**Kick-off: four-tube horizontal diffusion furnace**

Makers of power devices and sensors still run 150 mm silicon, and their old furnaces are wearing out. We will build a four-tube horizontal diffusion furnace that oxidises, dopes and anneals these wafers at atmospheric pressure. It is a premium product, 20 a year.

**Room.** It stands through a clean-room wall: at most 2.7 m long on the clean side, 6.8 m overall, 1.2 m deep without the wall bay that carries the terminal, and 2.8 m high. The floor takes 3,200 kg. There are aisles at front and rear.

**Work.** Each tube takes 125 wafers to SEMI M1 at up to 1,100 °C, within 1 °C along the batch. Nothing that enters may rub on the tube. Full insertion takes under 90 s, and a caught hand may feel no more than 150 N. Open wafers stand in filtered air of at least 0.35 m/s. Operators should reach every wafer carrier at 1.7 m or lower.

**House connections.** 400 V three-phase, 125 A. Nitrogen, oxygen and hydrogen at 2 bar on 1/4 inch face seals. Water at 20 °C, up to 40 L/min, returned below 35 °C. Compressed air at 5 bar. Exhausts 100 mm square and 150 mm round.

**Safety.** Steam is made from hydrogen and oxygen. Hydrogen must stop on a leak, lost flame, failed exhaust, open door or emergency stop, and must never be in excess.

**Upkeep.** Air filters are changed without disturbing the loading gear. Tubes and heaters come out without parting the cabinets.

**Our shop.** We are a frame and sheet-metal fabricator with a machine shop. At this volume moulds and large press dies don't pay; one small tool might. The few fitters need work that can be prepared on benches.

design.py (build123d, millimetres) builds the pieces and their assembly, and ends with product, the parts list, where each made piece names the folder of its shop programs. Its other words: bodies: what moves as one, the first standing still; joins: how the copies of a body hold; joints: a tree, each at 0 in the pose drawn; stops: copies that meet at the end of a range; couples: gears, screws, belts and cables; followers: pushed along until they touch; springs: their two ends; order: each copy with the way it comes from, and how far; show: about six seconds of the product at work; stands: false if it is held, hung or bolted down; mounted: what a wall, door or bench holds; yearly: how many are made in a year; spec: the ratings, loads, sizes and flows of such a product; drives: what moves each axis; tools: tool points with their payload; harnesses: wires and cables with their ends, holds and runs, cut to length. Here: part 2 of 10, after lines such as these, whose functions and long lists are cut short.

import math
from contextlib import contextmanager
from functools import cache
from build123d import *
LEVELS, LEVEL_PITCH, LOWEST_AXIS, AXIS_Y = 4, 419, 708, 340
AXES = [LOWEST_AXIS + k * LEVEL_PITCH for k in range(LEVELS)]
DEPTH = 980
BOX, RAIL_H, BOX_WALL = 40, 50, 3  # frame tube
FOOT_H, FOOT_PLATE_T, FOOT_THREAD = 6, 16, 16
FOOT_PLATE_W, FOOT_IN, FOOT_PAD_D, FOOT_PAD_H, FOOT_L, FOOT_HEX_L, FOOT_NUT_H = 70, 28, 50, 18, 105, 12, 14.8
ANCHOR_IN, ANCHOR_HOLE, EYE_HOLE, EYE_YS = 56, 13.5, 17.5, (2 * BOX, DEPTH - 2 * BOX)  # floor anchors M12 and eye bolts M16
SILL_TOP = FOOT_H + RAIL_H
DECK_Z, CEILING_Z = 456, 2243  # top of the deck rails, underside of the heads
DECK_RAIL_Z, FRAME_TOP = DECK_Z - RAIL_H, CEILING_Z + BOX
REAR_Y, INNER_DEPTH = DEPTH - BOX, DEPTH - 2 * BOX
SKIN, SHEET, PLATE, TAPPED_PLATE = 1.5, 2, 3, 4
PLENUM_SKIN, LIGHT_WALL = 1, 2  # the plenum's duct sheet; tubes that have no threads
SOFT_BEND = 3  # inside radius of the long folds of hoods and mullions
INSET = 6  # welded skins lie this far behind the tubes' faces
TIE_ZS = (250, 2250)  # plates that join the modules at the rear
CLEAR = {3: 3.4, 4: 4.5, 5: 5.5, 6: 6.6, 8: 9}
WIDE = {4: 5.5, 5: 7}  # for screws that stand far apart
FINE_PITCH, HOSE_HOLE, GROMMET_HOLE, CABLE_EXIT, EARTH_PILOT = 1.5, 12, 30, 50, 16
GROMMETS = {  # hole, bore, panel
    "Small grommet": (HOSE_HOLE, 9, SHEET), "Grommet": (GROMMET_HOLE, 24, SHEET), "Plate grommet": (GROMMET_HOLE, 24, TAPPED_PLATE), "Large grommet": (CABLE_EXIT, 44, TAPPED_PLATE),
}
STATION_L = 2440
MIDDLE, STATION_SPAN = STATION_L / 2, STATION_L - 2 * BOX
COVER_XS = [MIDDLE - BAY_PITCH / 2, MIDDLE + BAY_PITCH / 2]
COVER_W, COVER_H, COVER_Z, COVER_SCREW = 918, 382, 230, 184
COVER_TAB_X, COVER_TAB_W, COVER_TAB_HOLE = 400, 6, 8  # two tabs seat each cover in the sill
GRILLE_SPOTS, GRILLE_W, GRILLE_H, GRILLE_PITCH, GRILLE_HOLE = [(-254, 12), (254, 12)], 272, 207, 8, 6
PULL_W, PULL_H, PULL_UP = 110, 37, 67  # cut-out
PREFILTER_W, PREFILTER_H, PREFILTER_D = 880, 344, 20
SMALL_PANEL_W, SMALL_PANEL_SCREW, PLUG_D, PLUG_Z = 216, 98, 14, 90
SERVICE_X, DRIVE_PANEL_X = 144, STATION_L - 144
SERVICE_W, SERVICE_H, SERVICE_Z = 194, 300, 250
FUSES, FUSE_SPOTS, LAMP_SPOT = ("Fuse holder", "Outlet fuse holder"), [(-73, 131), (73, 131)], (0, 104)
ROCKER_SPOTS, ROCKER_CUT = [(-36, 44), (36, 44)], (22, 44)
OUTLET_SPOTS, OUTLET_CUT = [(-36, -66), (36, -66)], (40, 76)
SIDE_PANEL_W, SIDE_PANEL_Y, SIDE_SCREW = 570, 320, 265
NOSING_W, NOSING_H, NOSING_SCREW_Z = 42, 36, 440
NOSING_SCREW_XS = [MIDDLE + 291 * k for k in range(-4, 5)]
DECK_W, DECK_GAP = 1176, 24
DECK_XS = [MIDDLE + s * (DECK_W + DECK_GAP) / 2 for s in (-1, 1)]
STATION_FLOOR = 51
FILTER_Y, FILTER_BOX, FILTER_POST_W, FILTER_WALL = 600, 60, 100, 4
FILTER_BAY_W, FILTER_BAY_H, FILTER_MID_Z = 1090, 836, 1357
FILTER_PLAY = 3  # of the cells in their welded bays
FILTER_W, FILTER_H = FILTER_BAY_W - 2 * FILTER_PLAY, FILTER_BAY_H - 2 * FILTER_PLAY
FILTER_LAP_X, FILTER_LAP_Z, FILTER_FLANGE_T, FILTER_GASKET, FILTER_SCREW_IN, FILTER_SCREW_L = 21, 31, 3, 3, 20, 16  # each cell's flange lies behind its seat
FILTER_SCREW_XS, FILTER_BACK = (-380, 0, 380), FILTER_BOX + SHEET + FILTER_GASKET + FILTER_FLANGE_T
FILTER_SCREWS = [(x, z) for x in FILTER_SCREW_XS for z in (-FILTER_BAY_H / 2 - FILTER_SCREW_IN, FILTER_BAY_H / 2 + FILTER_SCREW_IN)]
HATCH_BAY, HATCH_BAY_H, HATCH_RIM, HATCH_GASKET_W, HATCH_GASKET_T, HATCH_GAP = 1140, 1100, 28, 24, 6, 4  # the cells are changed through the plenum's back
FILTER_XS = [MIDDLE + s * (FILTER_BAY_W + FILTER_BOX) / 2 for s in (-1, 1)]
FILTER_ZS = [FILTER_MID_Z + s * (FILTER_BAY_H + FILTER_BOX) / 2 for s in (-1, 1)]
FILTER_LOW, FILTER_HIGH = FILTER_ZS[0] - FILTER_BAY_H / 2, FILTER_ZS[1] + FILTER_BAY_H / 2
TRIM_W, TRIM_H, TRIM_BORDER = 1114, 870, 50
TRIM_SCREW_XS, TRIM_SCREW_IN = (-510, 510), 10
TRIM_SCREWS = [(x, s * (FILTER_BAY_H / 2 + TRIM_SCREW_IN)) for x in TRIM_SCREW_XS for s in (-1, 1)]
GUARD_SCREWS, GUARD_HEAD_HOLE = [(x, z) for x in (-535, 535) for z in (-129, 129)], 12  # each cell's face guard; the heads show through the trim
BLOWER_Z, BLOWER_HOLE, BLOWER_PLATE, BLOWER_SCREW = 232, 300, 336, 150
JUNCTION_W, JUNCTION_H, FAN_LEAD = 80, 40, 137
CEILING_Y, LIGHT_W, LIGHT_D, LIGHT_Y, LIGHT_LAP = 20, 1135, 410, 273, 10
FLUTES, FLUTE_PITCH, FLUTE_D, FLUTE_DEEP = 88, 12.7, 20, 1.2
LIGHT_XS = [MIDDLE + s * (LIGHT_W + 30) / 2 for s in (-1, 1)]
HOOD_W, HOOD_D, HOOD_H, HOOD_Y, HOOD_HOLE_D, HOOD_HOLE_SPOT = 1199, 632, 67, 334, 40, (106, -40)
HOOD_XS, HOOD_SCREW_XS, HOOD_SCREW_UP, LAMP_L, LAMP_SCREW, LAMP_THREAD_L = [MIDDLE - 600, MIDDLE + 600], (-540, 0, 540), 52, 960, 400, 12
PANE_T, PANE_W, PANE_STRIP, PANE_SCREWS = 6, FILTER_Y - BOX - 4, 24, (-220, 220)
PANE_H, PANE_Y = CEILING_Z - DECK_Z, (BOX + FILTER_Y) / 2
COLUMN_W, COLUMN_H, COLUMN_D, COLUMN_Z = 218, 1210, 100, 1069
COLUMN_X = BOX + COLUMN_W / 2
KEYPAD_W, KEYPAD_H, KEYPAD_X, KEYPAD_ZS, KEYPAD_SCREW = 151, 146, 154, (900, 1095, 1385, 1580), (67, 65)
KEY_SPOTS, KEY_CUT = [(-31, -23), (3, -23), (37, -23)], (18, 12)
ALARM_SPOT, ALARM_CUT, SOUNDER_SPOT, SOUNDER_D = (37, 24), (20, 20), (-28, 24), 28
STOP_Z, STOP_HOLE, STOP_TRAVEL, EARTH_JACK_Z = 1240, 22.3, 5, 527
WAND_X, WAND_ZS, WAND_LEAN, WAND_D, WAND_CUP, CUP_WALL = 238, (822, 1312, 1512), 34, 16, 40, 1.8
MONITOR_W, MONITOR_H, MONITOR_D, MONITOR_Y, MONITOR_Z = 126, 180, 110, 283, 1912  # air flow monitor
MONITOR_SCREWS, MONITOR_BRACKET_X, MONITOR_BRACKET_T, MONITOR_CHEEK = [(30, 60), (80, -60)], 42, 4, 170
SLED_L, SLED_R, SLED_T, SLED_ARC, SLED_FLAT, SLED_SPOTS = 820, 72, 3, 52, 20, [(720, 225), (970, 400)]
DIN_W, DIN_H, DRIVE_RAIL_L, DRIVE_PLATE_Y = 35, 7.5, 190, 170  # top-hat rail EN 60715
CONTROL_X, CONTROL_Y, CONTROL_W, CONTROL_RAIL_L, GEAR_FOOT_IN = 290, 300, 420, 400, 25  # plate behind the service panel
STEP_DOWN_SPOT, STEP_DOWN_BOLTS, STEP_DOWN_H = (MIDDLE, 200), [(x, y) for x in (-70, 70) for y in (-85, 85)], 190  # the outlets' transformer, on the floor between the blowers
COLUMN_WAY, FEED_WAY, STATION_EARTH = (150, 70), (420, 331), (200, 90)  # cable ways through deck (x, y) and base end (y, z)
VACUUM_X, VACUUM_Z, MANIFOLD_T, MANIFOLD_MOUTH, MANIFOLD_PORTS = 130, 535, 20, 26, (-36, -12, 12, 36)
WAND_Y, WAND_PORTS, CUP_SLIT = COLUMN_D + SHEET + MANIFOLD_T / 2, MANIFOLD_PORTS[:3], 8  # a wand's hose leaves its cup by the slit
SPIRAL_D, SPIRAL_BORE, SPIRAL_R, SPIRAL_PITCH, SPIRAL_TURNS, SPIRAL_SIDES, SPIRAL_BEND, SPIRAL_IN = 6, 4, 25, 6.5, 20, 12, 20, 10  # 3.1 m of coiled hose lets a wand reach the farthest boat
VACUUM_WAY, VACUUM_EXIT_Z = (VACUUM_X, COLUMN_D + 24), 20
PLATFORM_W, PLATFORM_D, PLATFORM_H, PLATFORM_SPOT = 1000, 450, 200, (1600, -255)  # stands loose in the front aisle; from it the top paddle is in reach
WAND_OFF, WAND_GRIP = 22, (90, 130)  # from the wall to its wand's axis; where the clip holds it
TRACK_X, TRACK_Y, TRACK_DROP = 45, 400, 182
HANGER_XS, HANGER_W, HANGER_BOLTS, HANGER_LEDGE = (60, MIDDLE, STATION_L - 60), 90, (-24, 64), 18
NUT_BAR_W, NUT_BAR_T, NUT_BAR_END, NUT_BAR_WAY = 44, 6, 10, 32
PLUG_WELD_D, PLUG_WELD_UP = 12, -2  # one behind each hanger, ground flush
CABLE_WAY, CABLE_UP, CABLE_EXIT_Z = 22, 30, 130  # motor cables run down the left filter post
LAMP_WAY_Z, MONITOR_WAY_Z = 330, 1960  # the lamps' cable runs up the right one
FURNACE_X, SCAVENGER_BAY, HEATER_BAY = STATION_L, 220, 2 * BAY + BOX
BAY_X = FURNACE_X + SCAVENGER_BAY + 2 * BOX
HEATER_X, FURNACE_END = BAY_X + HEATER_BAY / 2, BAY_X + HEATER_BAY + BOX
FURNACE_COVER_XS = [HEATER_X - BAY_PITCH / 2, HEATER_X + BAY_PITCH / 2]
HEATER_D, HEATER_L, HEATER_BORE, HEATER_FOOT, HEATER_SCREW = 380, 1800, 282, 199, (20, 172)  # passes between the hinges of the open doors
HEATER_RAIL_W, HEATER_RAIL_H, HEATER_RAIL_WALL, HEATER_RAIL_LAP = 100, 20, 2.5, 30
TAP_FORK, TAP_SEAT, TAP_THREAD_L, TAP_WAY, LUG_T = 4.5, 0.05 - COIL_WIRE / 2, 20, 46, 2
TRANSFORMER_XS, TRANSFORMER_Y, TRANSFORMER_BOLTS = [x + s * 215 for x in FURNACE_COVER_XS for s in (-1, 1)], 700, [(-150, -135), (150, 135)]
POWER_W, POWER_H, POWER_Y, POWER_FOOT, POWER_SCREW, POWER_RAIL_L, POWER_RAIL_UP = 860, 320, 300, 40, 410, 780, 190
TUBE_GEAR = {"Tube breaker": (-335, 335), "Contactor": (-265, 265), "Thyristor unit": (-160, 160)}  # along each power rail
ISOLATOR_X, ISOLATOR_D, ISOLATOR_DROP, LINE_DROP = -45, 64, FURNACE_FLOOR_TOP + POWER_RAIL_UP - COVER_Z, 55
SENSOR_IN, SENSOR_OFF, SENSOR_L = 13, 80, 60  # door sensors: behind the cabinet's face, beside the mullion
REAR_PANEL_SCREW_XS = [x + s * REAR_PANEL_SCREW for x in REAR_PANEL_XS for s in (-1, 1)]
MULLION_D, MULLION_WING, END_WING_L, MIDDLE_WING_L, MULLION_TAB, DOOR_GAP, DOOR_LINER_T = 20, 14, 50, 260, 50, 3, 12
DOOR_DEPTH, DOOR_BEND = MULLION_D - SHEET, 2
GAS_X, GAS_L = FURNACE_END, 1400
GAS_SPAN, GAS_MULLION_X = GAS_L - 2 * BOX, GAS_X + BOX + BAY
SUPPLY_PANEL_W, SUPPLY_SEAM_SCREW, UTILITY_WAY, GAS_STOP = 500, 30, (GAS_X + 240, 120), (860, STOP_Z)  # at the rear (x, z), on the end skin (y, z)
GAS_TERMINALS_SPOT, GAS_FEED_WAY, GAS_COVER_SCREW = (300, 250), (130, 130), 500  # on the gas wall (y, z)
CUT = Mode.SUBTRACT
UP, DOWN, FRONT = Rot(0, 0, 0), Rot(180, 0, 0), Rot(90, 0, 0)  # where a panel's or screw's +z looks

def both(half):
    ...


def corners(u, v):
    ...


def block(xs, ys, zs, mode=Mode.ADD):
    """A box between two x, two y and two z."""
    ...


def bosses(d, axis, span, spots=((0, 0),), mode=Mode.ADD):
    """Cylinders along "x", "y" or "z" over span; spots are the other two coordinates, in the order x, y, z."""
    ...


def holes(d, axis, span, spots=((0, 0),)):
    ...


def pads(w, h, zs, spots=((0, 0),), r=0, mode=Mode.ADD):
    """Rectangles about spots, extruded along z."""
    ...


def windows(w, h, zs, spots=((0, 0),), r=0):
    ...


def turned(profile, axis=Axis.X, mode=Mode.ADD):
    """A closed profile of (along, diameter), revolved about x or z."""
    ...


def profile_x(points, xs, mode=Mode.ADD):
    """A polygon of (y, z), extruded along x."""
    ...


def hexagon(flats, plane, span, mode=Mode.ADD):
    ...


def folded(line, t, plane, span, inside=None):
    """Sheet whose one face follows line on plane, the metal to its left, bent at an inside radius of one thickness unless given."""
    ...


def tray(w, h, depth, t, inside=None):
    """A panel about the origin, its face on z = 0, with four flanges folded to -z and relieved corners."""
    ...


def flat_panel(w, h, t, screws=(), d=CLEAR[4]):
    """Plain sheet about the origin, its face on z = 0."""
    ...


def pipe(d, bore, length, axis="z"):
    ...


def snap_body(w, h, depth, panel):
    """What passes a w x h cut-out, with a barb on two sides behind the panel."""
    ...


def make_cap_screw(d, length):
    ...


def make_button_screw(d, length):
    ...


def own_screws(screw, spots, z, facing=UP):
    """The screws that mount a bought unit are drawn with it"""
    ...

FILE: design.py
def make_set_screw(d, length):
    with BuildPart() as screw:
        bosses(d, "z", (-length, 0))
        hexagon(d / 2, Plane.XY, (-d / 2, 0), CUT)
    return screw.part


# ---------------------------------------------------------------- frame members: box tube from its lowest corner, sizes along x, y, z
POST_L, UPRIGHT_L = FRAME_TOP - FOOT_H, CEILING_Z - SILL_TOP
MEMBERS = {
    "Corner post": (BOX, BOX, POST_L),
    "Column post": (BOX, BOX, POST_L),
    "Cross sill": (BOX, INNER_DEPTH, RAIL_H),
    "Cross head": (BOX, INNER_DEPTH, BOX),
    "Stile": (BOX, BOX, DECK_RAIL_Z - SILL_TOP),
    "Station sill": (STATION_SPAN, BOX, RAIL_H),
    "Station rear sill": (STATION_SPAN, BOX, RAIL_H),
    "Station deck rail": (STATION_SPAN, BOX, RAIL_H),
    "Station head": (STATION_SPAN, BOX, BOX),
    "Deck bearer": (BOX, FILTER_Y - BOX, RAIL_H),
    "Upright": (BOX, BOX, UPRIGHT_L),
    "Hatch post": (BOX, BOX, UPRIGHT_L),
    "Hatch rail": (HATCH_BAY, BOX, BOX),
    "Filter post": (FILTER_POST_W, FILTER_BOX, UPRIGHT_L),
    "Cable post": (FILTER_POST_W, FILTER_BOX, UPRIGHT_L),
    "Filter mullion": (FILTER_BOX, FILTER_BOX, FILTER_HIGH - FILTER_LOW),
    "Filter rail": (STATION_L - 2 * FILTER_POST_W, FILTER_BOX, FILTER_BOX),
    "Filter transom": (FILTER_BAY_W, FILTER_BOX, FILTER_BOX),
    "Furnace sill": (HEATER_BAY, BOX, RAIL_H),
    "Floor bearer": (HEATER_BAY, BOX, RAIL_H),
    "Furnace deck rail": (HEATER_BAY, BOX, RAIL_H),
    "Rear deck rail": (HEATER_BAY, BOX, RAIL_H),
    "Furnace head": (HEATER_BAY, BOX, BOX),
    "Scavenger rail": (SCAVENGER_BAY, BOX, BOX),
    "Heater rail": (HEATER_RAIL_W, INNER_DEPTH, HEATER_RAIL_H),
    "Gas rail": (GAS_SPAN, BOX, RAIL_H),
    "Gas deck rail": (GAS_SPAN, BOX, RAIL_H),
    "Gas rear rail": (GAS_SPAN, BOX, RAIL_H),
    "Gas head": (GAS_SPAN, BOX, BOX),
}
HANGER_BOLT_ZS, HANGER_WAY_ZS, PLUG_WELD_ZS = ([z - TRACK_DROP + up for z in AXES for up in ups] for ups in (HANGER_BOLTS, [CABLE_UP], [PLUG_WELD_UP]))
SMALL_PANEL_SCREW_XS = [x + s for x in (SERVICE_X, DRIVE_PANEL_X) for s in both(SMALL_PANEL_SCREW)]
LOW_SCREW_UP, HIGH_SCREW_UP = COVER_Z - COVER_SCREW - FOOT_H, COVER_Z + COVER_SCREW - DECK_RAIL_Z
SIDE_SCREW_YS = [SIDE_PANEL_Y + s - BOX for s in both(SIDE_SCREW)]
MULLION_SCREW = 15  # beyond the mullion's end
HATCH_W, HATCH_H = HATCH_BAY + 2 * BOX, HATCH_BAY_H + 2 * BOX
HATCH_SCREW_X, HATCH_SCREW_Z = (HATCH_W - BOX) / 2, (HATCH_H - BOX) / 2
HATCH_SCREWS = [(i * HATCH_SCREW_X, j * HATCH_SCREW_Z) for i in (-1, 0, 1) for j in (-1, 0, 1) if i or j]
FURNACE_SENSOR_XS, GAS_SENSOR_XS = ([x + s for s in both(SENSOR_OFF)] for x in (HEATER_X, GAS_MULLION_X + BOX / 2))


def box_tube(size, wall=BOX_WALL):
    k = size.index(max(size))
    plane, (w, h) = (Plane.YZ, Plane.ZX, Plane.XY)[k], (size[(k + 1) % 3], size[(k + 2) % 3])
    with BuildSketch(plane) as section:
        with Locations((w / 2, h / 2)):
            RectangleRounded(w, h, 1.5 * wall)
            RectangleRounded(w - 2 * wall, h - 2 * wall, 0.5 * wall, mode=CUT)
    extrude(section.sketch, size[k])


def plain_member(name):
    with BuildPart() as member:
        box_tube(MEMBERS[name], LIGHT_WALL)
    return member.part


def make_corner_post():
    with BuildPart() as post:
        box_tube(MEMBERS["Corner post"])
        holes(6, "y", (BOX - BOX_WALL, BOX), [(BOX / 2, z - FOOT_H) for z in TIE_ZS])
    return post.part


def make_tie_plate():
    return flat_panel(70, BOX, 5, [(x, 0) for x in both(BOX / 2)], CLEAR[6])


def make_column_post():
    with BuildPart() as post:
        box_tube(MEMBERS["Column post"])
        holes(5, "x", (BOX - BOX_WALL, BOX), [(BOX / 2, z - FOOT_H) for z in KEYPAD_ZS])
    return post.part


def make_foot_plate():
    span = (0, FOOT_PLATE_T)
    with BuildPart() as plate:  # welded into a corner of the sills, where a spanner reaches the foot from above
        block((0, FOOT_PLATE_W), (0, FOOT_PLATE_W), span)
        holes(FOOT_THREAD, "z", span, [(FOOT_IN, FOOT_IN)])
        holes(ANCHOR_HOLE, "z", span, [(ANCHOR_IN, ANCHOR_IN)])
    return plate.part


def make_foot_bar():
    span = (0, FOOT_PLATE_T)
    with BuildPart() as bar:  # takes two feet, and shuts the gas cabinet's floor beside the spill tray
        block((0, FOOT_PLATE_W), (0, INNER_DEPTH), span)
        for d, inset in ((FOOT_THREAD, FOOT_IN), (ANCHOR_HOLE, ANCHOR_IN)):
            holes(d, "z", span, [(inset, inset), (inset, INNER_DEPTH - inset)])
    return bar.part


def foot_holes(length, span, sides=(-1, 1)):
    """In a floor that lies on the foot plates."""
    for d, inset in ((FOOT_THREAD + 1.5, FOOT_IN), (ANCHOR_HOLE, ANCHOR_IN)):
        holes(d, "z", span, [(x, side * (INNER_DEPTH / 2 - inset)) for x in both(length / 2 - inset) for side in sides])


def make_levelling_foot():
    top = FOOT_L - FOOT_HEX_L
    with BuildPart() as foot:
        turned([(0, 0), (0, FOOT_PAD_D), (4, FOOT_PAD_D), (FOOT_PAD_H, 22), (FOOT_PAD_H, FOOT_THREAD), (top, FOOT_THREAD), (top, 0)], Axis.Z)
        hexagon(10, Plane.XY, (top, FOOT_L))
    return foot.part


def make_cross_sill():
    with BuildPart() as sill:
        box_tube(MEMBERS["Cross sill"])
        holes(4, "x", (0, BOX_WALL), [(y, LOW_SCREW_UP) for y in SIDE_SCREW_YS])
    return sill.part


def make_cross_head():
    with BuildPart() as head:  # eye bolts with nuts go through here to lift the module
        box_tube(MEMBERS["Cross head"])
        holes(EYE_HOLE, "z", (0, BOX), [(BOX / 2, y - BOX) for y in EYE_YS])
    return head.part


def make_stile():
    return plain_member("Stile")


def tab_seats(middles):
    holes(COVER_TAB_HOLE, "y", (0, BOX_WALL), [(m + x, COVER_Z - COVER_H / 2 - FOOT_H - 0.5) for m in middles for x in both(COVER_TAB_X)])


def make_station_sill():
    with BuildPart() as sill:
        box_tube(MEMBERS["Station sill"])
        holes(4, "y", (0, BOX_WALL), [(x - BOX, LOW_SCREW_UP) for x in SMALL_PANEL_SCREW_XS])
        tab_seats([x - BOX for x in COVER_XS])
    return sill.part


def make_station_rear_sill():
    with BuildPart() as sill:  # the vacuum hose leaves here
        box_tube(MEMBERS["Station rear sill"])
        holes(HOSE_HOLE, "y", (0, BOX), [(VACUUM_X - BOX, VACUUM_EXIT_Z - FOOT_H)])
    return sill.part


def make_station_deck_rail():
    with BuildPart() as rail:
        box_tube(MEMBERS["Station deck rail"])
        holes(4, "y", (0, BOX_WALL), [(x - BOX, HIGH_SCREW_UP) for x in SMALL_PANEL_SCREW_XS + COVER_XS])
        holes(4, "y", (0, BOX_WALL), [(x - BOX, NOSING_SCREW_Z - DECK_RAIL_Z) for x in NOSING_SCREW_XS])
    return rail.part


def make_station_head():
    return plain_member("Station head")


def make_hatch_post():
    with BuildPart() as post:
        box_tube(MEMBERS["Hatch post"])
        holes(5, "y", (BOX - BOX_WALL, BOX), [(BOX / 2, FILTER_MID_Z - SILL_TOP + z) for x, z in HATCH_SCREWS if x > 0])
    return post.part


def make_hatch_rail():
    with BuildPart() as rail:
        box_tube(MEMBERS["Hatch rail"])
        holes(5, "y", (BOX - BOX_WALL, BOX), [(HATCH_BAY / 2, BOX / 2)])
    return rail.part


def make_deck_bearer():
    with BuildPart() as bearer:
        box_tube(MEMBERS["Deck bearer"])
        holes(4, "x", (0, BOX_WALL), [(y, HIGH_SCREW_UP) for y in SIDE_SCREW_YS])
    return bearer.part


def make_upright():
    return plain_member("Upright")


def hanger_post(x, name="Filter post", foot=SILL_TOP):
    box_tube(MEMBERS[name], FILTER_WALL)
    for d, zs in ((8, HANGER_BOLT_ZS), (PLUG_WELD_D, PLUG_WELD_ZS)):
        holes(d, "y", (0, FILTER_WALL), [(x, z - foot) for z in zs])


def make_nut_bar():
    span = (0, NUT_BAR_T)
    with BuildPart() as bar:  # plug welded inside a post, where it backs the wall and lengthens the hangers' threads
        block(both(NUT_BAR_W / 2), span, (HANGER_BOLT_ZS[0] - NUT_BAR_END, HANGER_BOLT_ZS[-1] + NUT_BAR_END))
        holes(8, "y", span, [(0, z) for z in HANGER_BOLT_ZS])
        holes(NUT_BAR_WAY, "y", span, [(0, z) for z in HANGER_WAY_ZS])
    return bar.part


def make_cable_post():
    x = HANGER_XS[0]
    with BuildPart() as post:
        hanger_post(x)
        for d, zs in ((CABLE_WAY, HANGER_WAY_ZS), (GROMMET_HOLE, [MONITOR_WAY_Z]), (CABLE_EXIT, [CABLE_EXIT_Z])):
            holes(d, "y", (0, FILTER_WALL), [(x, z - SILL_TOP) for z in zs])
    return post.part


def make_filter_post():
    x = FILTER_POST_W - HANGER_XS[0]
    with BuildPart() as post:
        hanger_post(x)
        holes(GROMMET_HOLE, "y", (0, FILTER_WALL), [(x, LAMP_WAY_Z - SILL_TOP)])
    return post.part


def make_filter_mullion():
    with BuildPart() as mullion:
        hanger_post(FILTER_BOX / 2, "Filter mullion", FILTER_LOW)
    return mullion.part


def filter_threads(middles):
    """For the trims in front and the cells behind."""
    holes(4, "y", (0, BOX_WALL), [(m + x, z) for m in middles for x in TRIM_SCREW_XS for z in (TRIM_SCREW_IN, FILTER_BOX - TRIM_SCREW_IN)])
    holes(5, "y", (FILTER_BOX - BOX_WALL, FILTER_BOX), [(m + x, z - FILTER_PLAY) for m in middles for x in FILTER_SCREW_XS for z in (FILTER_SCREW_IN, FILTER_BOX - FILTER_SCREW_IN)])


def make_filter_rail():
    with BuildPart() as rail:
        box_tube(MEMBERS["Filter rail"])
        filter_threads([x - FILTER_POST_W for x in FILTER_XS])
    return rail.part


def make_filter_transom():
    with BuildPart() as transom:
        box_tube(MEMBERS["Filter transom"])
        filter_threads([FILTER_BAY_W / 2])
    return transom.part


def make_furnace_sill():
    with BuildPart() as sill:
        box_tube(MEMBERS["Furnace sill"])
        holes(4, "y", (BOX - BOX_WALL, BOX), [(HEATER_BAY / 2 + x, LOW_SCREW_UP) for x in REAR_PANEL_SCREW_XS])
        tab_seats([x - BAY_X for x in FURNACE_COVER_XS])
    return sill.part


def make_floor_bearer():
    with BuildPart() as bearer:  # two carry the transformers, whose bolts are tapped through floor and bearer
        box_tube(MEMBERS["Floor bearer"], TAPPED_PLATE)
        holes(8, "z", (RAIL_H - TAPPED_PLATE, RAIL_H), [(x - BAY_X + TRANSFORMER_BOLTS[0][0], BOX / 2) for x in TRANSFORMER_XS])
    return bearer.part


def sensor_rail(name, xs, y):
    box_tube(MEMBERS[name])
    holes(8, "z", (RAIL_H - BOX_WALL, RAIL_H), [(x, y) for x in xs])
    holes(CLEAR[8], "z", (0, BOX_WALL), [(x, y) for x in xs])


def make_furnace_deck_rail():
    with BuildPart() as rail:
        sensor_rail("Furnace deck rail", [x - BAY_X for x in FURNACE_SENSOR_XS], SENSOR_IN)
        holes(4, "y", (0, BOX_WALL), [(x - BAY_X, HIGH_SCREW_UP) for x in FURNACE_COVER_XS])
        holes(6, "y", (0, BOX_WALL), [(HEATER_BAY / 2, RAIL_H - MULLION_SCREW)])
    return rail.part


def make_rear_deck_rail():
    with BuildPart() as rail:
        sensor_rail("Rear deck rail", [x - BAY_X for x in FURNACE_SENSOR_XS], BOX - SENSOR_IN)
        holes(4, "y", (BOX - BOX_WALL, BOX), [(HEATER_BAY / 2 + x, HIGH_SCREW_UP) for x in REAR_PANEL_SCREW_XS])
    return rail.part


def make_furnace_head():
    with BuildPart() as head:
        box_tube(MEMBERS["Furnace head"])
        holes(6, "y", (0, BOX_WALL), [(HEATER_BAY / 2, MULLION_SCREW)])
    return head.part


def make_scavenger_rail():
    return plain_member("Scavenger rail")


def make_heater_rail():
    inboard = HEATER_RAIL_LAP + (HEATER_BAY - HEATER_L) / 2 + HEATER_SCREW[0]
    with BuildPart() as rail:
        box_tube(MEMBERS["Heater rail"], HEATER_RAIL_WALL)
        holes(5, "z", (0, HEATER_RAIL_H), [(x, AXIS_Y - BOX + y) for x in (inboard, HEATER_RAIL_W - inboard) for y in both(HEATER_SCREW[1])])
    return rail.part


def make_door_mullion():
    half, rim = [(BOX / 2, 0), (BOX / 2, DOOR_DEPTH), (BOX / 2 + MULLION_WING, DOOR_DEPTH)], DOOR_DEPTH - SOFT_BEND - SHEET
    with BuildPart() as mullion:  # a channel with three wings a side: the doors shut on them, and the latches turn in behind the middle ones
        folded([(-x, y) for x, y in half[::-1]] + half, SHEET, Plane.XY, (0, PANE_H), SOFT_BEND)
        for side in (-1, 1):
            block(both(BOX), (rim, MULLION_D), [PANE_H / 2 + side * z for z in (MIDDLE_WING_L / 2, PANE_H / 2 - END_WING_L)], CUT)
    return mullion.part


def make_mullion_tab():
    return flat_panel(BOX - 8, MULLION_TAB, PLATE, [(0, MULLION_SCREW)], CLEAR[6])


SUPPLY_SEAM = SUPPLY_PANEL_W - GAS_SPAN / 2
SUPPLY_SCREW_XS, GAS_SKIN_SCREW_XS = (-GAS_COVER_SCREW, SUPPLY_SEAM - SUPPLY_SEAM_SCREW), (SUPPLY_SEAM + SUPPLY_SEAM_SCREW, GAS_COVER_SCREW)


def gas_cover_threads(ys, z, xs=SUPPLY_SCREW_XS + GAS_SKIN_SCREW_XS):
    holes(4, "y", ys, [(GAS_SPAN / 2 + x, z) for x in xs])


def make_gas_rail():
    with BuildPart() as rail:
        box_tube(MEMBERS["Gas rail"])
        gas_cover_threads((0, BOX), LOW_SCREW_UP)
    return rail.part


def make_gas_deck_rail():
    with BuildPart() as rail:
        sensor_rail("Gas deck rail", [x - GAS_X - BOX for x in GAS_SENSOR_XS], SENSOR_IN)
        gas_cover_threads((0, BOX_WALL), HIGH_SCREW_UP, both(GAS_COVER_SCREW))
    return rail.part


def make_gas_rear_rail():
    with BuildPart() as rail:
        sensor_rail("Gas rear rail", [x - GAS_X - BOX for x in GAS_SENSOR_XS], BOX - SENSOR_IN)
        gas_cover_threads((BOX - BOX_WALL, BOX), HIGH_SCREW_UP)
    return rail.part


def make_gas_head():
    return plain_member("Gas head")


# ---------------------------------------------------------------- load station: welded skins
PLENUM_Y = FILTER_Y + FILTER_BOX
PLENUM_D, PLENUM_BACK_W = REAR_Y - PLENUM_Y, (STATION_SPAN - HATCH_W) / 2
APRON_H, HEADER_H = FILTER_MID_Z - HATCH_H / 2 - SILL_TOP, CEILING_Z - FILTER_MID_Z - HATCH_H / 2


def make_station_floor():
    span, plates = (-TAPPED_PLATE, 0), [(DRIVE_PANEL_X, DRIVE_PLATE_Y, DRIVE_RAIL_L), (CONTROL_X, CONTROL_Y, CONTROL_W)]
    with BuildPart() as floor:
        pads(STATION_SPAN, INNER_DEPTH, span)
        foot_holes(STATION_SPAN, span, [-1])
        with Locations((-MIDDLE, -DEPTH / 2)):
            holes(5, "z", span, [(x + u, y + POWER_FOOT / 2) for x, y, w in plates for u in both(w / 2 - GEAR_FOOT_IN)])
            holes(6, "z", span, [(STEP_DOWN_SPOT[0] + u, STEP_DOWN_SPOT[1] + v) for u, v in STEP_DOWN_BOLTS])
            holes(GROMMET_HOLE, "z", span, [VACUUM_WAY])
            holes(EARTH_PILOT + 0.1, "z", span, [STATION_EARTH])
    return floor.part


def make_fan_wall():
    span = (-TAPPED_PLATE, 0)
    with BuildPart() as wall:
        block(both(MIDDLE - FILTER_POST_W), (STATION_FLOOR - BLOWER_Z, FILTER_LOW - FILTER_BOX - BLOWER_Z), span)
        holes(5, "z", span)
        for x in COVER_XS:
            holes(BLOWER_HOLE, "z", span, [(x - MIDDLE, 0)])
            holes(5, "z", span, [(x - MIDDLE + u, v) for u, v in corners(BLOWER_SCREW, BLOWER_SCREW)])
    return wall.part


def make_plenum_back():
    return flat_panel(PLENUM_BACK_W, UPRIGHT_L, PLENUM_SKIN)


def make_plenum_apron():
    return flat_panel(HATCH_BAY, APRON_H, PLENUM_SKIN)


def make_plenum_header():
    return flat_panel(HATCH_BAY, HEADER_H, PLENUM_SKIN)


def make_plenum_hatch():
    with BuildPart() as hatch:  # its rims stand outward, stiffen it between the screws and serve as grips
        tray(HATCH_W, HATCH_H, HATCH_RIM, PLENUM_SKIN)
        holes(CLEAR[6], "z", (-PLENUM_SKIN, 0), HATCH_SCREWS)
    return hatch.part


def make_hatch_gasket():
    span = (0, HATCH_GAP + 0.5)
    with BuildPart() as gasket:  # as it lies under the hatch, which squeezes it by a third
        pads(2 * HATCH_SCREW_X + HATCH_GASKET_W, 2 * HATCH_SCREW_Z + HATCH_GASKET_W, span)
        windows(2 * HATCH_SCREW_X - HATCH_GASKET_W, 2 * HATCH_SCREW_Z - HATCH_GASKET_W, span)
        holes(CLEAR[6], "z", span, HATCH_SCREWS)
    return gasket.part


def make_plenum_side():
    return flat_panel(PLENUM_D, UPRIGHT_L, PLENUM_SKIN)


def make_plenum_roof():
    return flat_panel(STATION_SPAN, PLENUM_D, PLENUM_SKIN)


def make_base_end():
    way = (FEED_WAY[0] - PANE_Y, FEED_WAY[1] - (SILL_TOP + DECK_RAIL_Z) / 2)
    return flat_panel(FILTER_Y - BOX, DECK_RAIL_Z - SILL_TOP, SHEET, [way], GROMMET_HOLE)


def make_filter_seat():
    span, bays = (-SHEET, 0), [z - FILTER_MID_Z for z in FILTER_ZS]
    with BuildPart() as seat:  # shuts the plenum up to its roof
        block((BOX - FILTER_XS[0], MIDDLE - 1 - FILTER_XS[0]), (FILTER_LOW - RAIL_H - FILTER_MID_Z, FRAME_TOP - INSET - PLENUM_SKIN - FILTER_MID_Z), span)
        windows(FILTER_BAY_W + 2, FILTER_BAY_H + 2, span, [(0, z) for z in bays], r=2)
        holes(CLEAR[8], "z", span, [(x, z + v - FILTER_PLAY) for z in bays for x, v in FILTER_SCREWS])
    return seat.part


def make_ceiling():
    with BuildPart() as ceiling:
        block(both(STATION_SPAN / 2), (CEILING_Y - LIGHT_Y, FILTER_Y - LIGHT_Y), (-SHEET, 0))
        windows(LIGHT_W, LIGHT_D, (-SHEET, 0), [(x - MIDDLE, 0) for x in LIGHT_XS], r=3)
    return ceiling.part

def make_hood_bar():
    with BuildPart() as bar:
        block(both(HOOD_SCREW_XS[-1] + 15), both(PLATE / 2), (0, 60))
        holes(4, "y", both(PLATE / 2), [(x, HOOD_SCREW_UP) for x in HOOD_SCREW_XS])
    return bar.part


def make_pane_bar():
    return flat_panel(PANE_W, PANE_STRIP, 8, [(x, 0) for x in PANE_SCREWS], 4)


def make_corner_strip():
    return flat_panel(36, PANE_H - 20, SKIN, [(x, 38 * k) for x in both(9) for k in range(-22, 23)], 8)


def make_monitor_bracket():
    span = (-MONITOR_BRACKET_T, 0)
    with BuildPart() as bracket:
        block((0, MONITOR_CHEEK), both(MONITOR_H / 2), span)
        block((0, FILTER_Y - MONITOR_Y), both(BOX), span)  # arm to the filter post
        holes(CLEAR[4], "z", span, MONITOR_SCREWS)
    return bracket.part


# ---------------------------------------------------------------- load station: air, light, deck and covers
def make_air_filter():
    ripple = [(12 * k, -0.8 * (k % 2)) for k in range(-32, 33)]  # lines across the pleats
    w, h = FILTER_W + 2 * FILTER_LAP_X, FILTER_H + 2 * FILTER_LAP_Z
    with BuildPart() as cell:  # goes into its bay from the plenum, so that the loaders stay in place
        pads(FILTER_W, FILTER_H, (-FILTER_BACK, -1))
        pads(w, h, (-FILTER_BACK, FILTER_FLANGE_T - FILTER_BACK))
        pads(w - 2, h - 2, (-FILTER_BACK, -FILTER_BOX - SHEET))  # the gasket, as squeezed
        own_screws(make_button_screw(5, FILTER_SCREW_L), FILTER_SCREWS, -FILTER_BACK, DOWN)
        own_screws(make_button_screw(4, 8), GUARD_SCREWS, -1)
        profile_x([(y, z - 1.5) for y, z in ripple] + [(ripple[-1][0], 1), (ripple[0][0], 1)], both(TRIM_W / 2 - TRIM_BORDER), CUT)
    return cell.part


def make_filter_trim():
    with BuildPart() as trim:
        pads(TRIM_W, TRIM_H, (0, SKIN))
        windows(TRIM_W - 2 * TRIM_BORDER, TRIM_H - 2 * TRIM_BORDER, (0, SKIN), r=2)
        holes(CLEAR[4], "z", (0, SKIN), TRIM_SCREWS)
        holes(GUARD_HEAD_HOLE, "z", (0, SKIN), [(x, z - FILTER_PLAY) for x, z in GUARD_SCREWS])
    return trim.part


def make_blower_frame():
    with BuildPart() as frame:
        pads(BLOWER_PLATE, BLOWER_PLATE, (0, SHEET), r=10)
        holes(220, "z", (0, SHEET))
        own_screws(make_button_screw(5, 10), corners(BLOWER_SCREW, BLOWER_SCREW), SHEET)
        turned([(0, 220), (0, 226), (-25, 186), (-25, 182)], Axis.Z)  # inlet ring
        pads(240, 14, (0, 6))
        pads(14, 240, (0, 6))
        turned([(0, 0), (0, 30), (-70, 30), (-70, 90), (-150, 90), (-150, 0)], Axis.Z)  # stator
    return frame.part


def make_blower_wheel():
    with BuildPart() as wheel:
        turned([(-80, 90.2), (-80, 102), (-138, 102), (-138, 280), (-140, 280), (-140, 90.2)], Axis.Z)
        turned([(-28, 190), (-28, 280), (-30, 280), (-30, 190)], Axis.Z)
        with BuildSketch(Plane.XY.offset(-138)):
            with PolarLocations(114, 7):
                Rectangle(64, 2, rotation=55)
        extrude(amount=108)
    return wheel.part


def make_junction_box():
    with BuildPart() as box:
        pads(JUNCTION_W, JUNCTION_W, (0, JUNCTION_H), r=8)
        bosses(5, "z", (-8, 0))
    return box.part


def make_grommet(name):
    hole, bore, wall = GROMMETS[name]
    with BuildPart() as ring:
        turned([(2.2, bore), (2.2, hole + 7), (0, hole + 7), (0, hole), (-wall, hole), (-wall, hole + 4), (-wall - 2.2, hole - 1), (-wall - 2.2, bore)], Axis.Z)
    return ring.part


def make_earth_stud():
    with BuildPart() as earth:
        turned([(-SHEET, 0), (-SHEET, EARTH_PILOT), (0, EARTH_PILOT), (0, 30), (6, 30), (6, 18), (10, 18), (10, 8), (21, 8), (21, 0)], Axis.Z)
        hexagon(13, Plane.XY, (10 + LUG_T, 19))
    return earth.part


def make_manifold(xs=MANIFOLD_PORTS, tube=6.35):
    outlets, inlet = [(x, MANIFOLD_T / 2) for x in xs], [(0, MANIFOLD_T / 2)]
    with BuildPart() as manifold:
        pads(100, 24, (0, MANIFOLD_T), r=2)
        bosses(5, "z", (-6, 0))
        for ports, d, end in ((outlets, tube, MANIFOLD_MOUTH), (inlet, 6.35, -MANIFOLD_MOUTH)):
            bosses(13, "y", (0, end), ports)
            holes(d, "y", (0, end), ports)
        holes(10, "x", both(44), inlet)
    return manifold.part


def make_wand_manifold():
    return make_manifold(WAND_PORTS, SPIRAL_D)


def make_diffuser():
    with BuildPart() as diffuser:  # prisms one way only
        pads(LIGHT_W + 2 * LIGHT_LAP, LIGHT_D + 2 * LIGHT_LAP, (-PLATE, 0))
        with GridLocations(FLUTE_PITCH, 1, FLUTES, 1):
            holes(FLUTE_D, "y", both(LIGHT_D), [(0, FLUTE_DEEP - PLATE - FLUTE_D / 2)])
    return diffuser.part


def make_lamp_hood():
    with BuildPart() as hood:  # screwed at the front; its rear flange stands on the filter rail
        tray(HOOD_W, HOOD_D, HOOD_H, SKIN, SOFT_BEND)
        holes(CLEAR[4], "y", (-HOOD_D / 2, 0), [(x, HOOD_SCREW_UP - HOOD_H) for x in HOOD_SCREW_XS])
        holes(WIDE[4], "z", (-SKIN, 0), [(x, LIGHT_Y - HOOD_Y) for x in both(LAMP_SCREW)])
        holes(HOOD_HOLE_D, "x", both(HOOD_W / 2), [HOOD_HOLE_SPOT])
    return hood.part


def make_ceiling_lamp():
    with BuildPart() as lamp:
        pads(LAMP_L, 200, (-45, 0))
        fillet(lamp.edges().filter_by(Axis.X).group_by(Axis.Z)[0], 25)
        holes(4, "z", (-LAMP_THREAD_L, 0), [(x, 0) for x in both(LAMP_SCREW)])
    return lamp.part


def make_deck_plate():
    return flat_panel(DECK_W, FILTER_Y - BOX - 2, SHEET)


def make_column_deck_plate():
    with BuildPart() as plate:
        add(make_deck_plate())
        with Locations((-DECK_XS[0], -PANE_Y)):
            holes(GROMMET_HOLE, "z", (-SHEET, 0), [COLUMN_WAY, VACUUM_WAY])
    return plate.part


def make_nosing():
    with BuildPart() as nosing:
        folded([(NOSING_W - SHEET, SHEET), (-SHEET, SHEET), (-SHEET, SHEET - NOSING_H)], SHEET, Plane.YZ, both(STATION_SPAN / 2))
        holes(WIDE[4], "y", (-SHEET, 0), [(x - MIDDLE, NOSING_SCREW_Z - DECK_Z) for x in NOSING_SCREW_XS])
    return nosing.part


def make_end_pane():
    return flat_panel(PANE_W, PANE_H - 2, PANE_T, corners(PANE_SCREWS[1], (PANE_H - PANE_STRIP) / 2), 6)


def make_pane_strip():
    return flat_panel(PANE_W, PANE_STRIP, SHEET, [(x, 0) for x in PANE_SCREWS])


GRILLE_ROW_PITCH = GRILLE_PITCH * math.sin(math.radians(60))
GRILLE_COLUMNS, GRILLE_ROWS = round(GRILLE_W / GRILLE_PITCH), round(GRILLE_H / GRILLE_ROW_PITCH)
GRILLE_FIELD = [((i - GRILLE_COLUMNS / 2 + 0.75 - j % 2 / 2) * GRILLE_PITCH, (j - (GRILLE_ROWS - 1) / 2) * GRILLE_ROW_PITCH) for i in range(GRILLE_COLUMNS) for j in range(GRILLE_ROWS)]


def cover_blank(grille=()):
    sheet = Face(Wire.make_rect(COVER_W, COVER_H), [Wire.make_circle(GRILLE_HOLE / 2, Plane(spot)) for spot in grille])
    extrude(sheet, SKIN, dir=(0, 0, -1))
    holes(CLEAR[4], "z", (-SKIN, 0), [(0, COVER_SCREW)])
    windows(PULL_W, PULL_H, (-SKIN, 0), [(0, PULL_UP)])
    under = -COVER_H / 2 - 2 * SKIN
    for x in both(COVER_TAB_X):
        folded([(under + 10, 0), (under, 0), (under, -11)], SKIN, Plane.YZ, (x - COVER_TAB_W / 2, x + COVER_TAB_W / 2))


def make_base_cover():
    with BuildPart() as cover:
        cover_blank([(x + u, z + v, 0) for x, z in GRILLE_SPOTS for u, v in GRILLE_FIELD])
    return cover.part


def make_power_cover():
    with BuildPart() as cover:
        cover_blank()
        windows(GRILLE_W, 8, (-SKIN, 0), [(x, z + 22 * k) for x, z in GRILLE_SPOTS for k in range(-4, 5)], r=3)
    return cover.part


def make_isolator_cover():
    with BuildPart() as cover:
        add(make_power_cover())
        holes(ISOLATOR_D + 6, "z", (-SKIN, 0), [(ISOLATOR_X, 0)])
    return cover.part


def make_prefilter_frame():
    with BuildPart() as frame:
        tray(PREFILTER_W, PREFILTER_H, PREFILTER_D, SKIN)
        windows(PREFILTER_W - 60, PREFILTER_H - 60, (-SKIN, 0), r=5)
        windows(PREFILTER_W, 4 * SKIN, (-PREFILTER_D, 0), [(0, PREFILTER_H / 2)])  # the pad slides in from above
    return frame.part


def make_prefilter():
    with BuildPart() as pad:
        pads(PREFILTER_W - 2 * SKIN, PREFILTER_H - 2 * SKIN, (1 + SKIN - PREFILTER_D, 0), r=6)
        windows(PULL_W, PULL_H, (-PREFILTER_D, 0), [(0, PULL_UP)])
    return pad.part


def make_recessed_pull():
    with BuildPart() as pull:
        pads(PULL_W + 8, PULL_H + 8, (0, 2), r=2)
        snap_body(PULL_W, PULL_H, 18, SKIN)
        windows(PULL_W - 12, PULL_H - 12, (-16, 2), r=4)
    return pull.part


def make_side_panel():
    return flat_panel(SIDE_PANEL_W, COVER_H, SKIN, corners(SIDE_SCREW, COVER_SCREW))


def small_panel():
    add(flat_panel(SMALL_PANEL_W, COVER_H, SKIN, corners(SMALL_PANEL_SCREW, COVER_SCREW)))


def make_drive_panel():
    with BuildPart() as panel:
        small_panel()
        holes(PLUG_D, "z", (-SKIN, 0), [(0, PLUG_Z - COVER_Z)])
    return panel.part


def make_hole_plug():
    with BuildPart() as plug:
        turned([(1.5, 0), (1.5, PLUG_D - 2), (0, PLUG_D + 4), (0, PLUG_D), (-SKIN, PLUG_D), (-SKIN, PLUG_D + 0.8), (-8, PLUG_D - 1), (-8, PLUG_D - 2.5), (0, PLUG_D - 2.5), (0, 0)], Axis.Z)
    return plug.part


def make_service_panel():
    with BuildPart() as panel:
        small_panel()
        windows(SERVICE_W - 20, SERVICE_H - 16, (-SKIN, 0), [(0, SERVICE_Z - COVER_Z)], r=3)
    return panel.part


def make_service_plate():
    with BuildPart() as plate:
        pads(SERVICE_W, SERVICE_H, (-PLATE, 0), r=2)
        holes(12, "z", (-PLATE, 0), FUSE_SPOTS)
        holes(22, "z", (-PLATE, 0), [LAMP_SPOT])
        windows(*ROCKER_CUT, (-PLATE, 0), ROCKER_SPOTS)
        windows(*OUTLET_CUT, (-PLATE, 0), OUTLET_SPOTS)
    return plate.part


def make_fuse_holder():
    with BuildPart() as holder:
        turned([(-35, 0), (-35, 12), (0, 12), (0, 18), (3, 18), (3, 14), (12, 13), (12, 0)], Axis.Z)
        windows(1.5, 10, (10, 12))
    return holder.part


def make_pilot_lamp():
    with BuildPart() as lamp:
        turned([(-38, 0), (-38, 22), (0, 22), (0, 26), (3, 26), (3, 21), (10, 21), (10, 0)], Axis.Z)
        fillet(lamp.edges().group_by(Axis.Z)[-1], 6)
    return lamp.part


def make_rocker_housing():
    with BuildPart() as housing:
        pads(29, 52, (0, 2.5), r=2)
        snap_body(*ROCKER_CUT, 30, PLATE)
        windows(15, 32, (-4, 2.5))
    return housing.part


def make_rocker():
    with BuildPart() as rocker:
        profile_x([(-16, -4), (16, -4), (16, 3.5), (0, 4.5), (-16, 9)], both(7.5))
    return rocker.part


def make_socket_outlet():
    with BuildPart() as outlet:  # NEMA 5-15 duplex
        pads(69, 114, (0, 4), r=3)
        chamfer(outlet.edges().group_by(Axis.Z)[-1], 2.5)
        pads(33, 67, (4, 6), r=2)
        snap_body(*OUTLET_CUT, 30, PLATE)
        windows(2, 8, (-4, 6), [(x, y + 4) for x in both(6.35) for y in both(20)])
        holes(5, "z", (-4, 6), [(0, y - 8) for y in both(20)])
        bosses(6, "z", (4, 5), [(0, y) for y in both(48)])
    return outlet.part


def make_outlet_transformer():
    with BuildPart() as transformer:
        pads(170, 190, (0, 3), r=6)
        pads(192, 90, (3, 163))  # core
        pads(128, 150, (35, 131), r=25)  # windings
        pads(120, 40, (163, STEP_DOWN_H))  # terminals
        own_screws(make_cap_screw(6, 12), STEP_DOWN_BOLTS, 3)
    return transformer.part


def make_quartz_sled():
    with BuildPart() as sled:
        block((0, SLED_L), (0, SLED_FLAT / 2), (0, SLED_T))
        revolve(sled.faces().sort_by(Axis.Y)[-1], Axis((0, SLED_FLAT / 2, SLED_R), (1, 0, 0)), SLED_ARC)
        mirror(about=Plane.XZ)
    return sled.part


def make_step_platform():
    rims, legs = [(50 * i, 50 * j) for i in range(-9, 10) for j in range(-3, 4)], corners(PLATFORM_W / 2 - 22, PLATFORM_D / 2 - 22)
    with BuildPart() as platform:  # open below, where the blowers draw their air; the holes' raised rims grip the soles
        tray(PLATFORM_W, PLATFORM_D, 40, PLATE)
        bosses(40, "z", (-PLATFORM_H, 1 - PLATE), legs)
        bosses(16, "z", (0, 1.5), rims)
        holes(10, "z", (-PLATE, 1.5), rims)
    return platform.part


def make_flow_monitor():
    with BuildPart() as case:
        block((0, MONITOR_W), (0, MONITOR_D), both(MONITOR_H / 2))
        fillet(case.edges().filter_by(Axis.Y), 3)
        block((10, MONITOR_W - 10), (0, 2), (-10, 65), CUT)
        bosses(34, "y", (-8, 0), [(36, -42)])
        holes(4, "x", (0, 10), MONITOR_SCREWS)
    return case.part


def make_flow_display():
    with BuildPart() as display:
        block((10, MONITOR_W - 10), (-3, 2), (-10, 65))
        block((22, MONITOR_W - 22), (-3, -2), (4, 53), CUT)
    return display.part


# ---------------------------------------------------------------- load station: control column
def make_column():
    middle = KEYPAD_X - COLUMN_X
    with BuildPart() as column:
        tray(COLUMN_W, COLUMN_H, COLUMN_D, SHEET)
        windows(KEYPAD_W - 30, KEYPAD_H - 30, (-SHEET, 0), [(middle, z - COLUMN_Z) for z in KEYPAD_ZS], r=4)
        holes(4, "z", (-SHEET, 0), [(middle + u, z - COLUMN_Z + v) for z in KEYPAD_ZS for u, v in corners(*KEYPAD_SCREW)])
        holes(STOP_HOLE, "z", (-SHEET, 0), [(middle, STOP_Z - COLUMN_Z)])
        holes(8, "z", (-SHEET, 0), [(0, EARTH_JACK_Z - COLUMN_Z)])
        holes(CLEAR[5], "x", (-COLUMN_W / 2, 0), [(z - COLUMN_Z, -BOX / 2) for z in KEYPAD_ZS])
        holes(GROMMET_HOLE + 6, "y", (-COLUMN_H / 2, 0), [(COLUMN_WAY[0] - COLUMN_X, -COLUMN_WAY[1])])
    return column.part


def make_column_back():
    return flat_panel(COLUMN_W, COLUMN_H, SHEET, [(COLUMN_X - VACUUM_X, VACUUM_Z - COLUMN_Z)], 5)


def make_keypad():
    with BuildPart() as keypad:
        pads(KEYPAD_W, KEYPAD_H, (-PLATE, 0), r=2)
        holes(CLEAR[4], "z", (-PLATE, 0), corners(*KEYPAD_SCREW))
        holes(SOUNDER_D, "z", (-PLATE, 0), [SOUNDER_SPOT])
        windows(*KEY_CUT, (-PLATE, 0), KEY_SPOTS)
        windows(*ALARM_CUT, (-PLATE, 0), [ALARM_SPOT])
    return keypad.part


def lit_button(w, h):
    with BuildPart() as button:
        pads(w + 3, h + 3, (0, 2), r=1)
        pads(w, h, (2, 6), r=1)
        snap_body(w, h, 30, PLATE)
    return button.part


def make_key():
    return lit_button(*KEY_CUT)


def make_alarm_key():
    return lit_button(*ALARM_CUT)


def make_sounder():
    with BuildPart() as sounder:
        turned([(-25, 0), (-25, SOUNDER_D), (0, SOUNDER_D), (0, 35), (5, 33), (5, 24), (8, 22), (8, 6), (4, 6), (4, 0)], Axis.Z)
    return sounder.part


def make_stop_guard():
    with BuildPart() as guard:
        turned([(0, 70), (0, 76), (40, 76), (40, 70)], Axis.Z)
        block(both(40), (-40, -18), (0, 40), CUT)
        pads(97, 97, (0, SHEET), r=2)
        holes(STOP_HOLE, "z", (0, SHEET))
    return guard.part


def make_stop_body():
    with BuildPart() as body:
        turned([(-47, 0), (-47, 20), (-13, 20), (-13, 22), (0, 22), (0, 29.5), (11, 29.5), (11, 18.3), (4, 18.3), (4, 0)], Axis.Z)
    return body.part


def make_stop_head():
    with BuildPart() as head:
        bosses(40, "z", (20, 36))
        fillet(head.edges().group_by(Axis.Z)[-1], 9)
        bosses(18, "z", (4 + STOP_TRAVEL, 20))
        bosses(14, "z", (36, 38))
        windows(2, 8, (34, 38))
    return head.part


def make_stop_nut():
    return pipe(29, 22, 6)


def make_earth_jack():
    with BuildPart() as jack:
        turned([(-15, 0), (-15, 8), (0, 8), (0, 15), (5, 13), (5, 4), (-10, 4), (-10, 0)], Axis.Z)
    return jack.part


def make_wand_cup():
    with BuildPart() as cup:
        add(pipe(WAND_D + 4, WAND_D + 4 - 2 * CUP_WALL, WAND_CUP))
        block(both(CUP_SLIT / 2), (0, WAND_D), (0, WAND_CUP), CUT)
    return cup.part


SPIRALS = ("Low spiral hose", "Middle spiral hose", "High spiral hose")


def make_spiral_hose(k):
    """From the mouth of its port in the manifold up to its wand; the coil stands behind the column."""
    wand = Vector(WAND_X - VACUUM_X + WAND_PORTS[k], 0, WAND_ZS[k] - VACUUM_Z - MANIFOLD_MOUTH)
    lean, length = Vector(0, 0, 1).rotate(Axis.Y, WAND_LEAN), SPIRAL_TURNS * SPIRAL_PITCH
    elbow = [Vector(-SPIRAL_BEND, 0).rotate(Axis.Y, a) + (SPIRAL_BEND, 0) for a in range(0, 91, 360 // SPIRAL_SIDES)]
    knee = wand - lean * ((wand.X - 2 * SPIRAL_BEND) / lean.X)
    top, tail = knee - (0, 0, SPIRAL_BEND), knee + lean * SPIRAL_BEND
    foot = top - elbow[-1] * 2 - (0, 0, length)
    turns = [Vector(0, -SPIRAL_R, q * SPIRAL_PITCH / SPIRAL_SIDES).rotate(Axis.Z, 360 * q / SPIRAL_SIDES) + (0, SPIRAL_R) + elbow[-1] for q in range(1, SPIRAL_SIDES * SPIRAL_TURNS)]
    with BuildPart() as hose:
        with BuildLine():
            Polyline(foot - (0, 0, 2 * SPIRAL_IN), *(foot + p for p in elbow + turns), *(top - p for p in elbow[::-1]), (top + knee) / 2, (knee + tail) / 2, tail + lean)
        with BuildSketch(Plane.XY.offset(foot.Z - 2 * SPIRAL_IN)):  # the turns are six-sided, only the tails are round
            RegularPolygon(SPIRAL_D / 2 - 0.1, 6)
            RegularPolygon(SPIRAL_BORE / 2 - 0.1, 4, mode=CUT)
        sweep(transition=Transition.RIGHT)
        add(Pos(0, 0, -SPIRAL_IN) * pipe(SPIRAL_D, SPIRAL_BORE, foot.Z))
        add(Pos(tail) * Rot(0, WAND_LEAN, 0) * pipe(SPIRAL_D, SPIRAL_BORE, (wand - tail).length + SPIRAL_IN))
    return hose.part


def make_vacuum_wand():
    with BuildPart() as wand:
        turned([(0, 0), (0, WAND_D), (WAND_CUP, WAND_D), (WAND_CUP, WAND_D + 3), (WAND_GRIP[0], WAND_D), (105, WAND_D), (125, 7), (150, 7), (152, 12), (182, 12), (190, 6), (190, 0)], Axis.Z)
        with BuildSketch(Plane.XZ):
            with Locations((0, 210)):
                SlotOverall(50, 26, rotation=90)
        extrude(amount=2, both=True)
        holes(6, "z", (0, 12))
    return wand.part


# ---------------------------------------------------------------- rail-mounted gear
def rail_screws(length):
    """At the ends, and on a power rail also behind the thyristor units."""
    return both(length / 2 - 10) + TUBE_GEAR["Thyristor unit"] * (length == POWER_RAIL_L)


def din_rail(length):
    half = [(12.5, 1), (12.5, DIN_H), (DIN_W / 2, DIN_H), (DIN_W / 2, DIN_H - 1), (13.5, DIN_H - 1), (13.5, 0)]
    with BuildPart() as rail:
        profile_x(half + [(-y, z) for y, z in half[::-1]], both(length / 2))
        own_screws(make_button_screw(4, 8), [(x, 0) for x in rail_screws(length)], 1)
    return rail.part
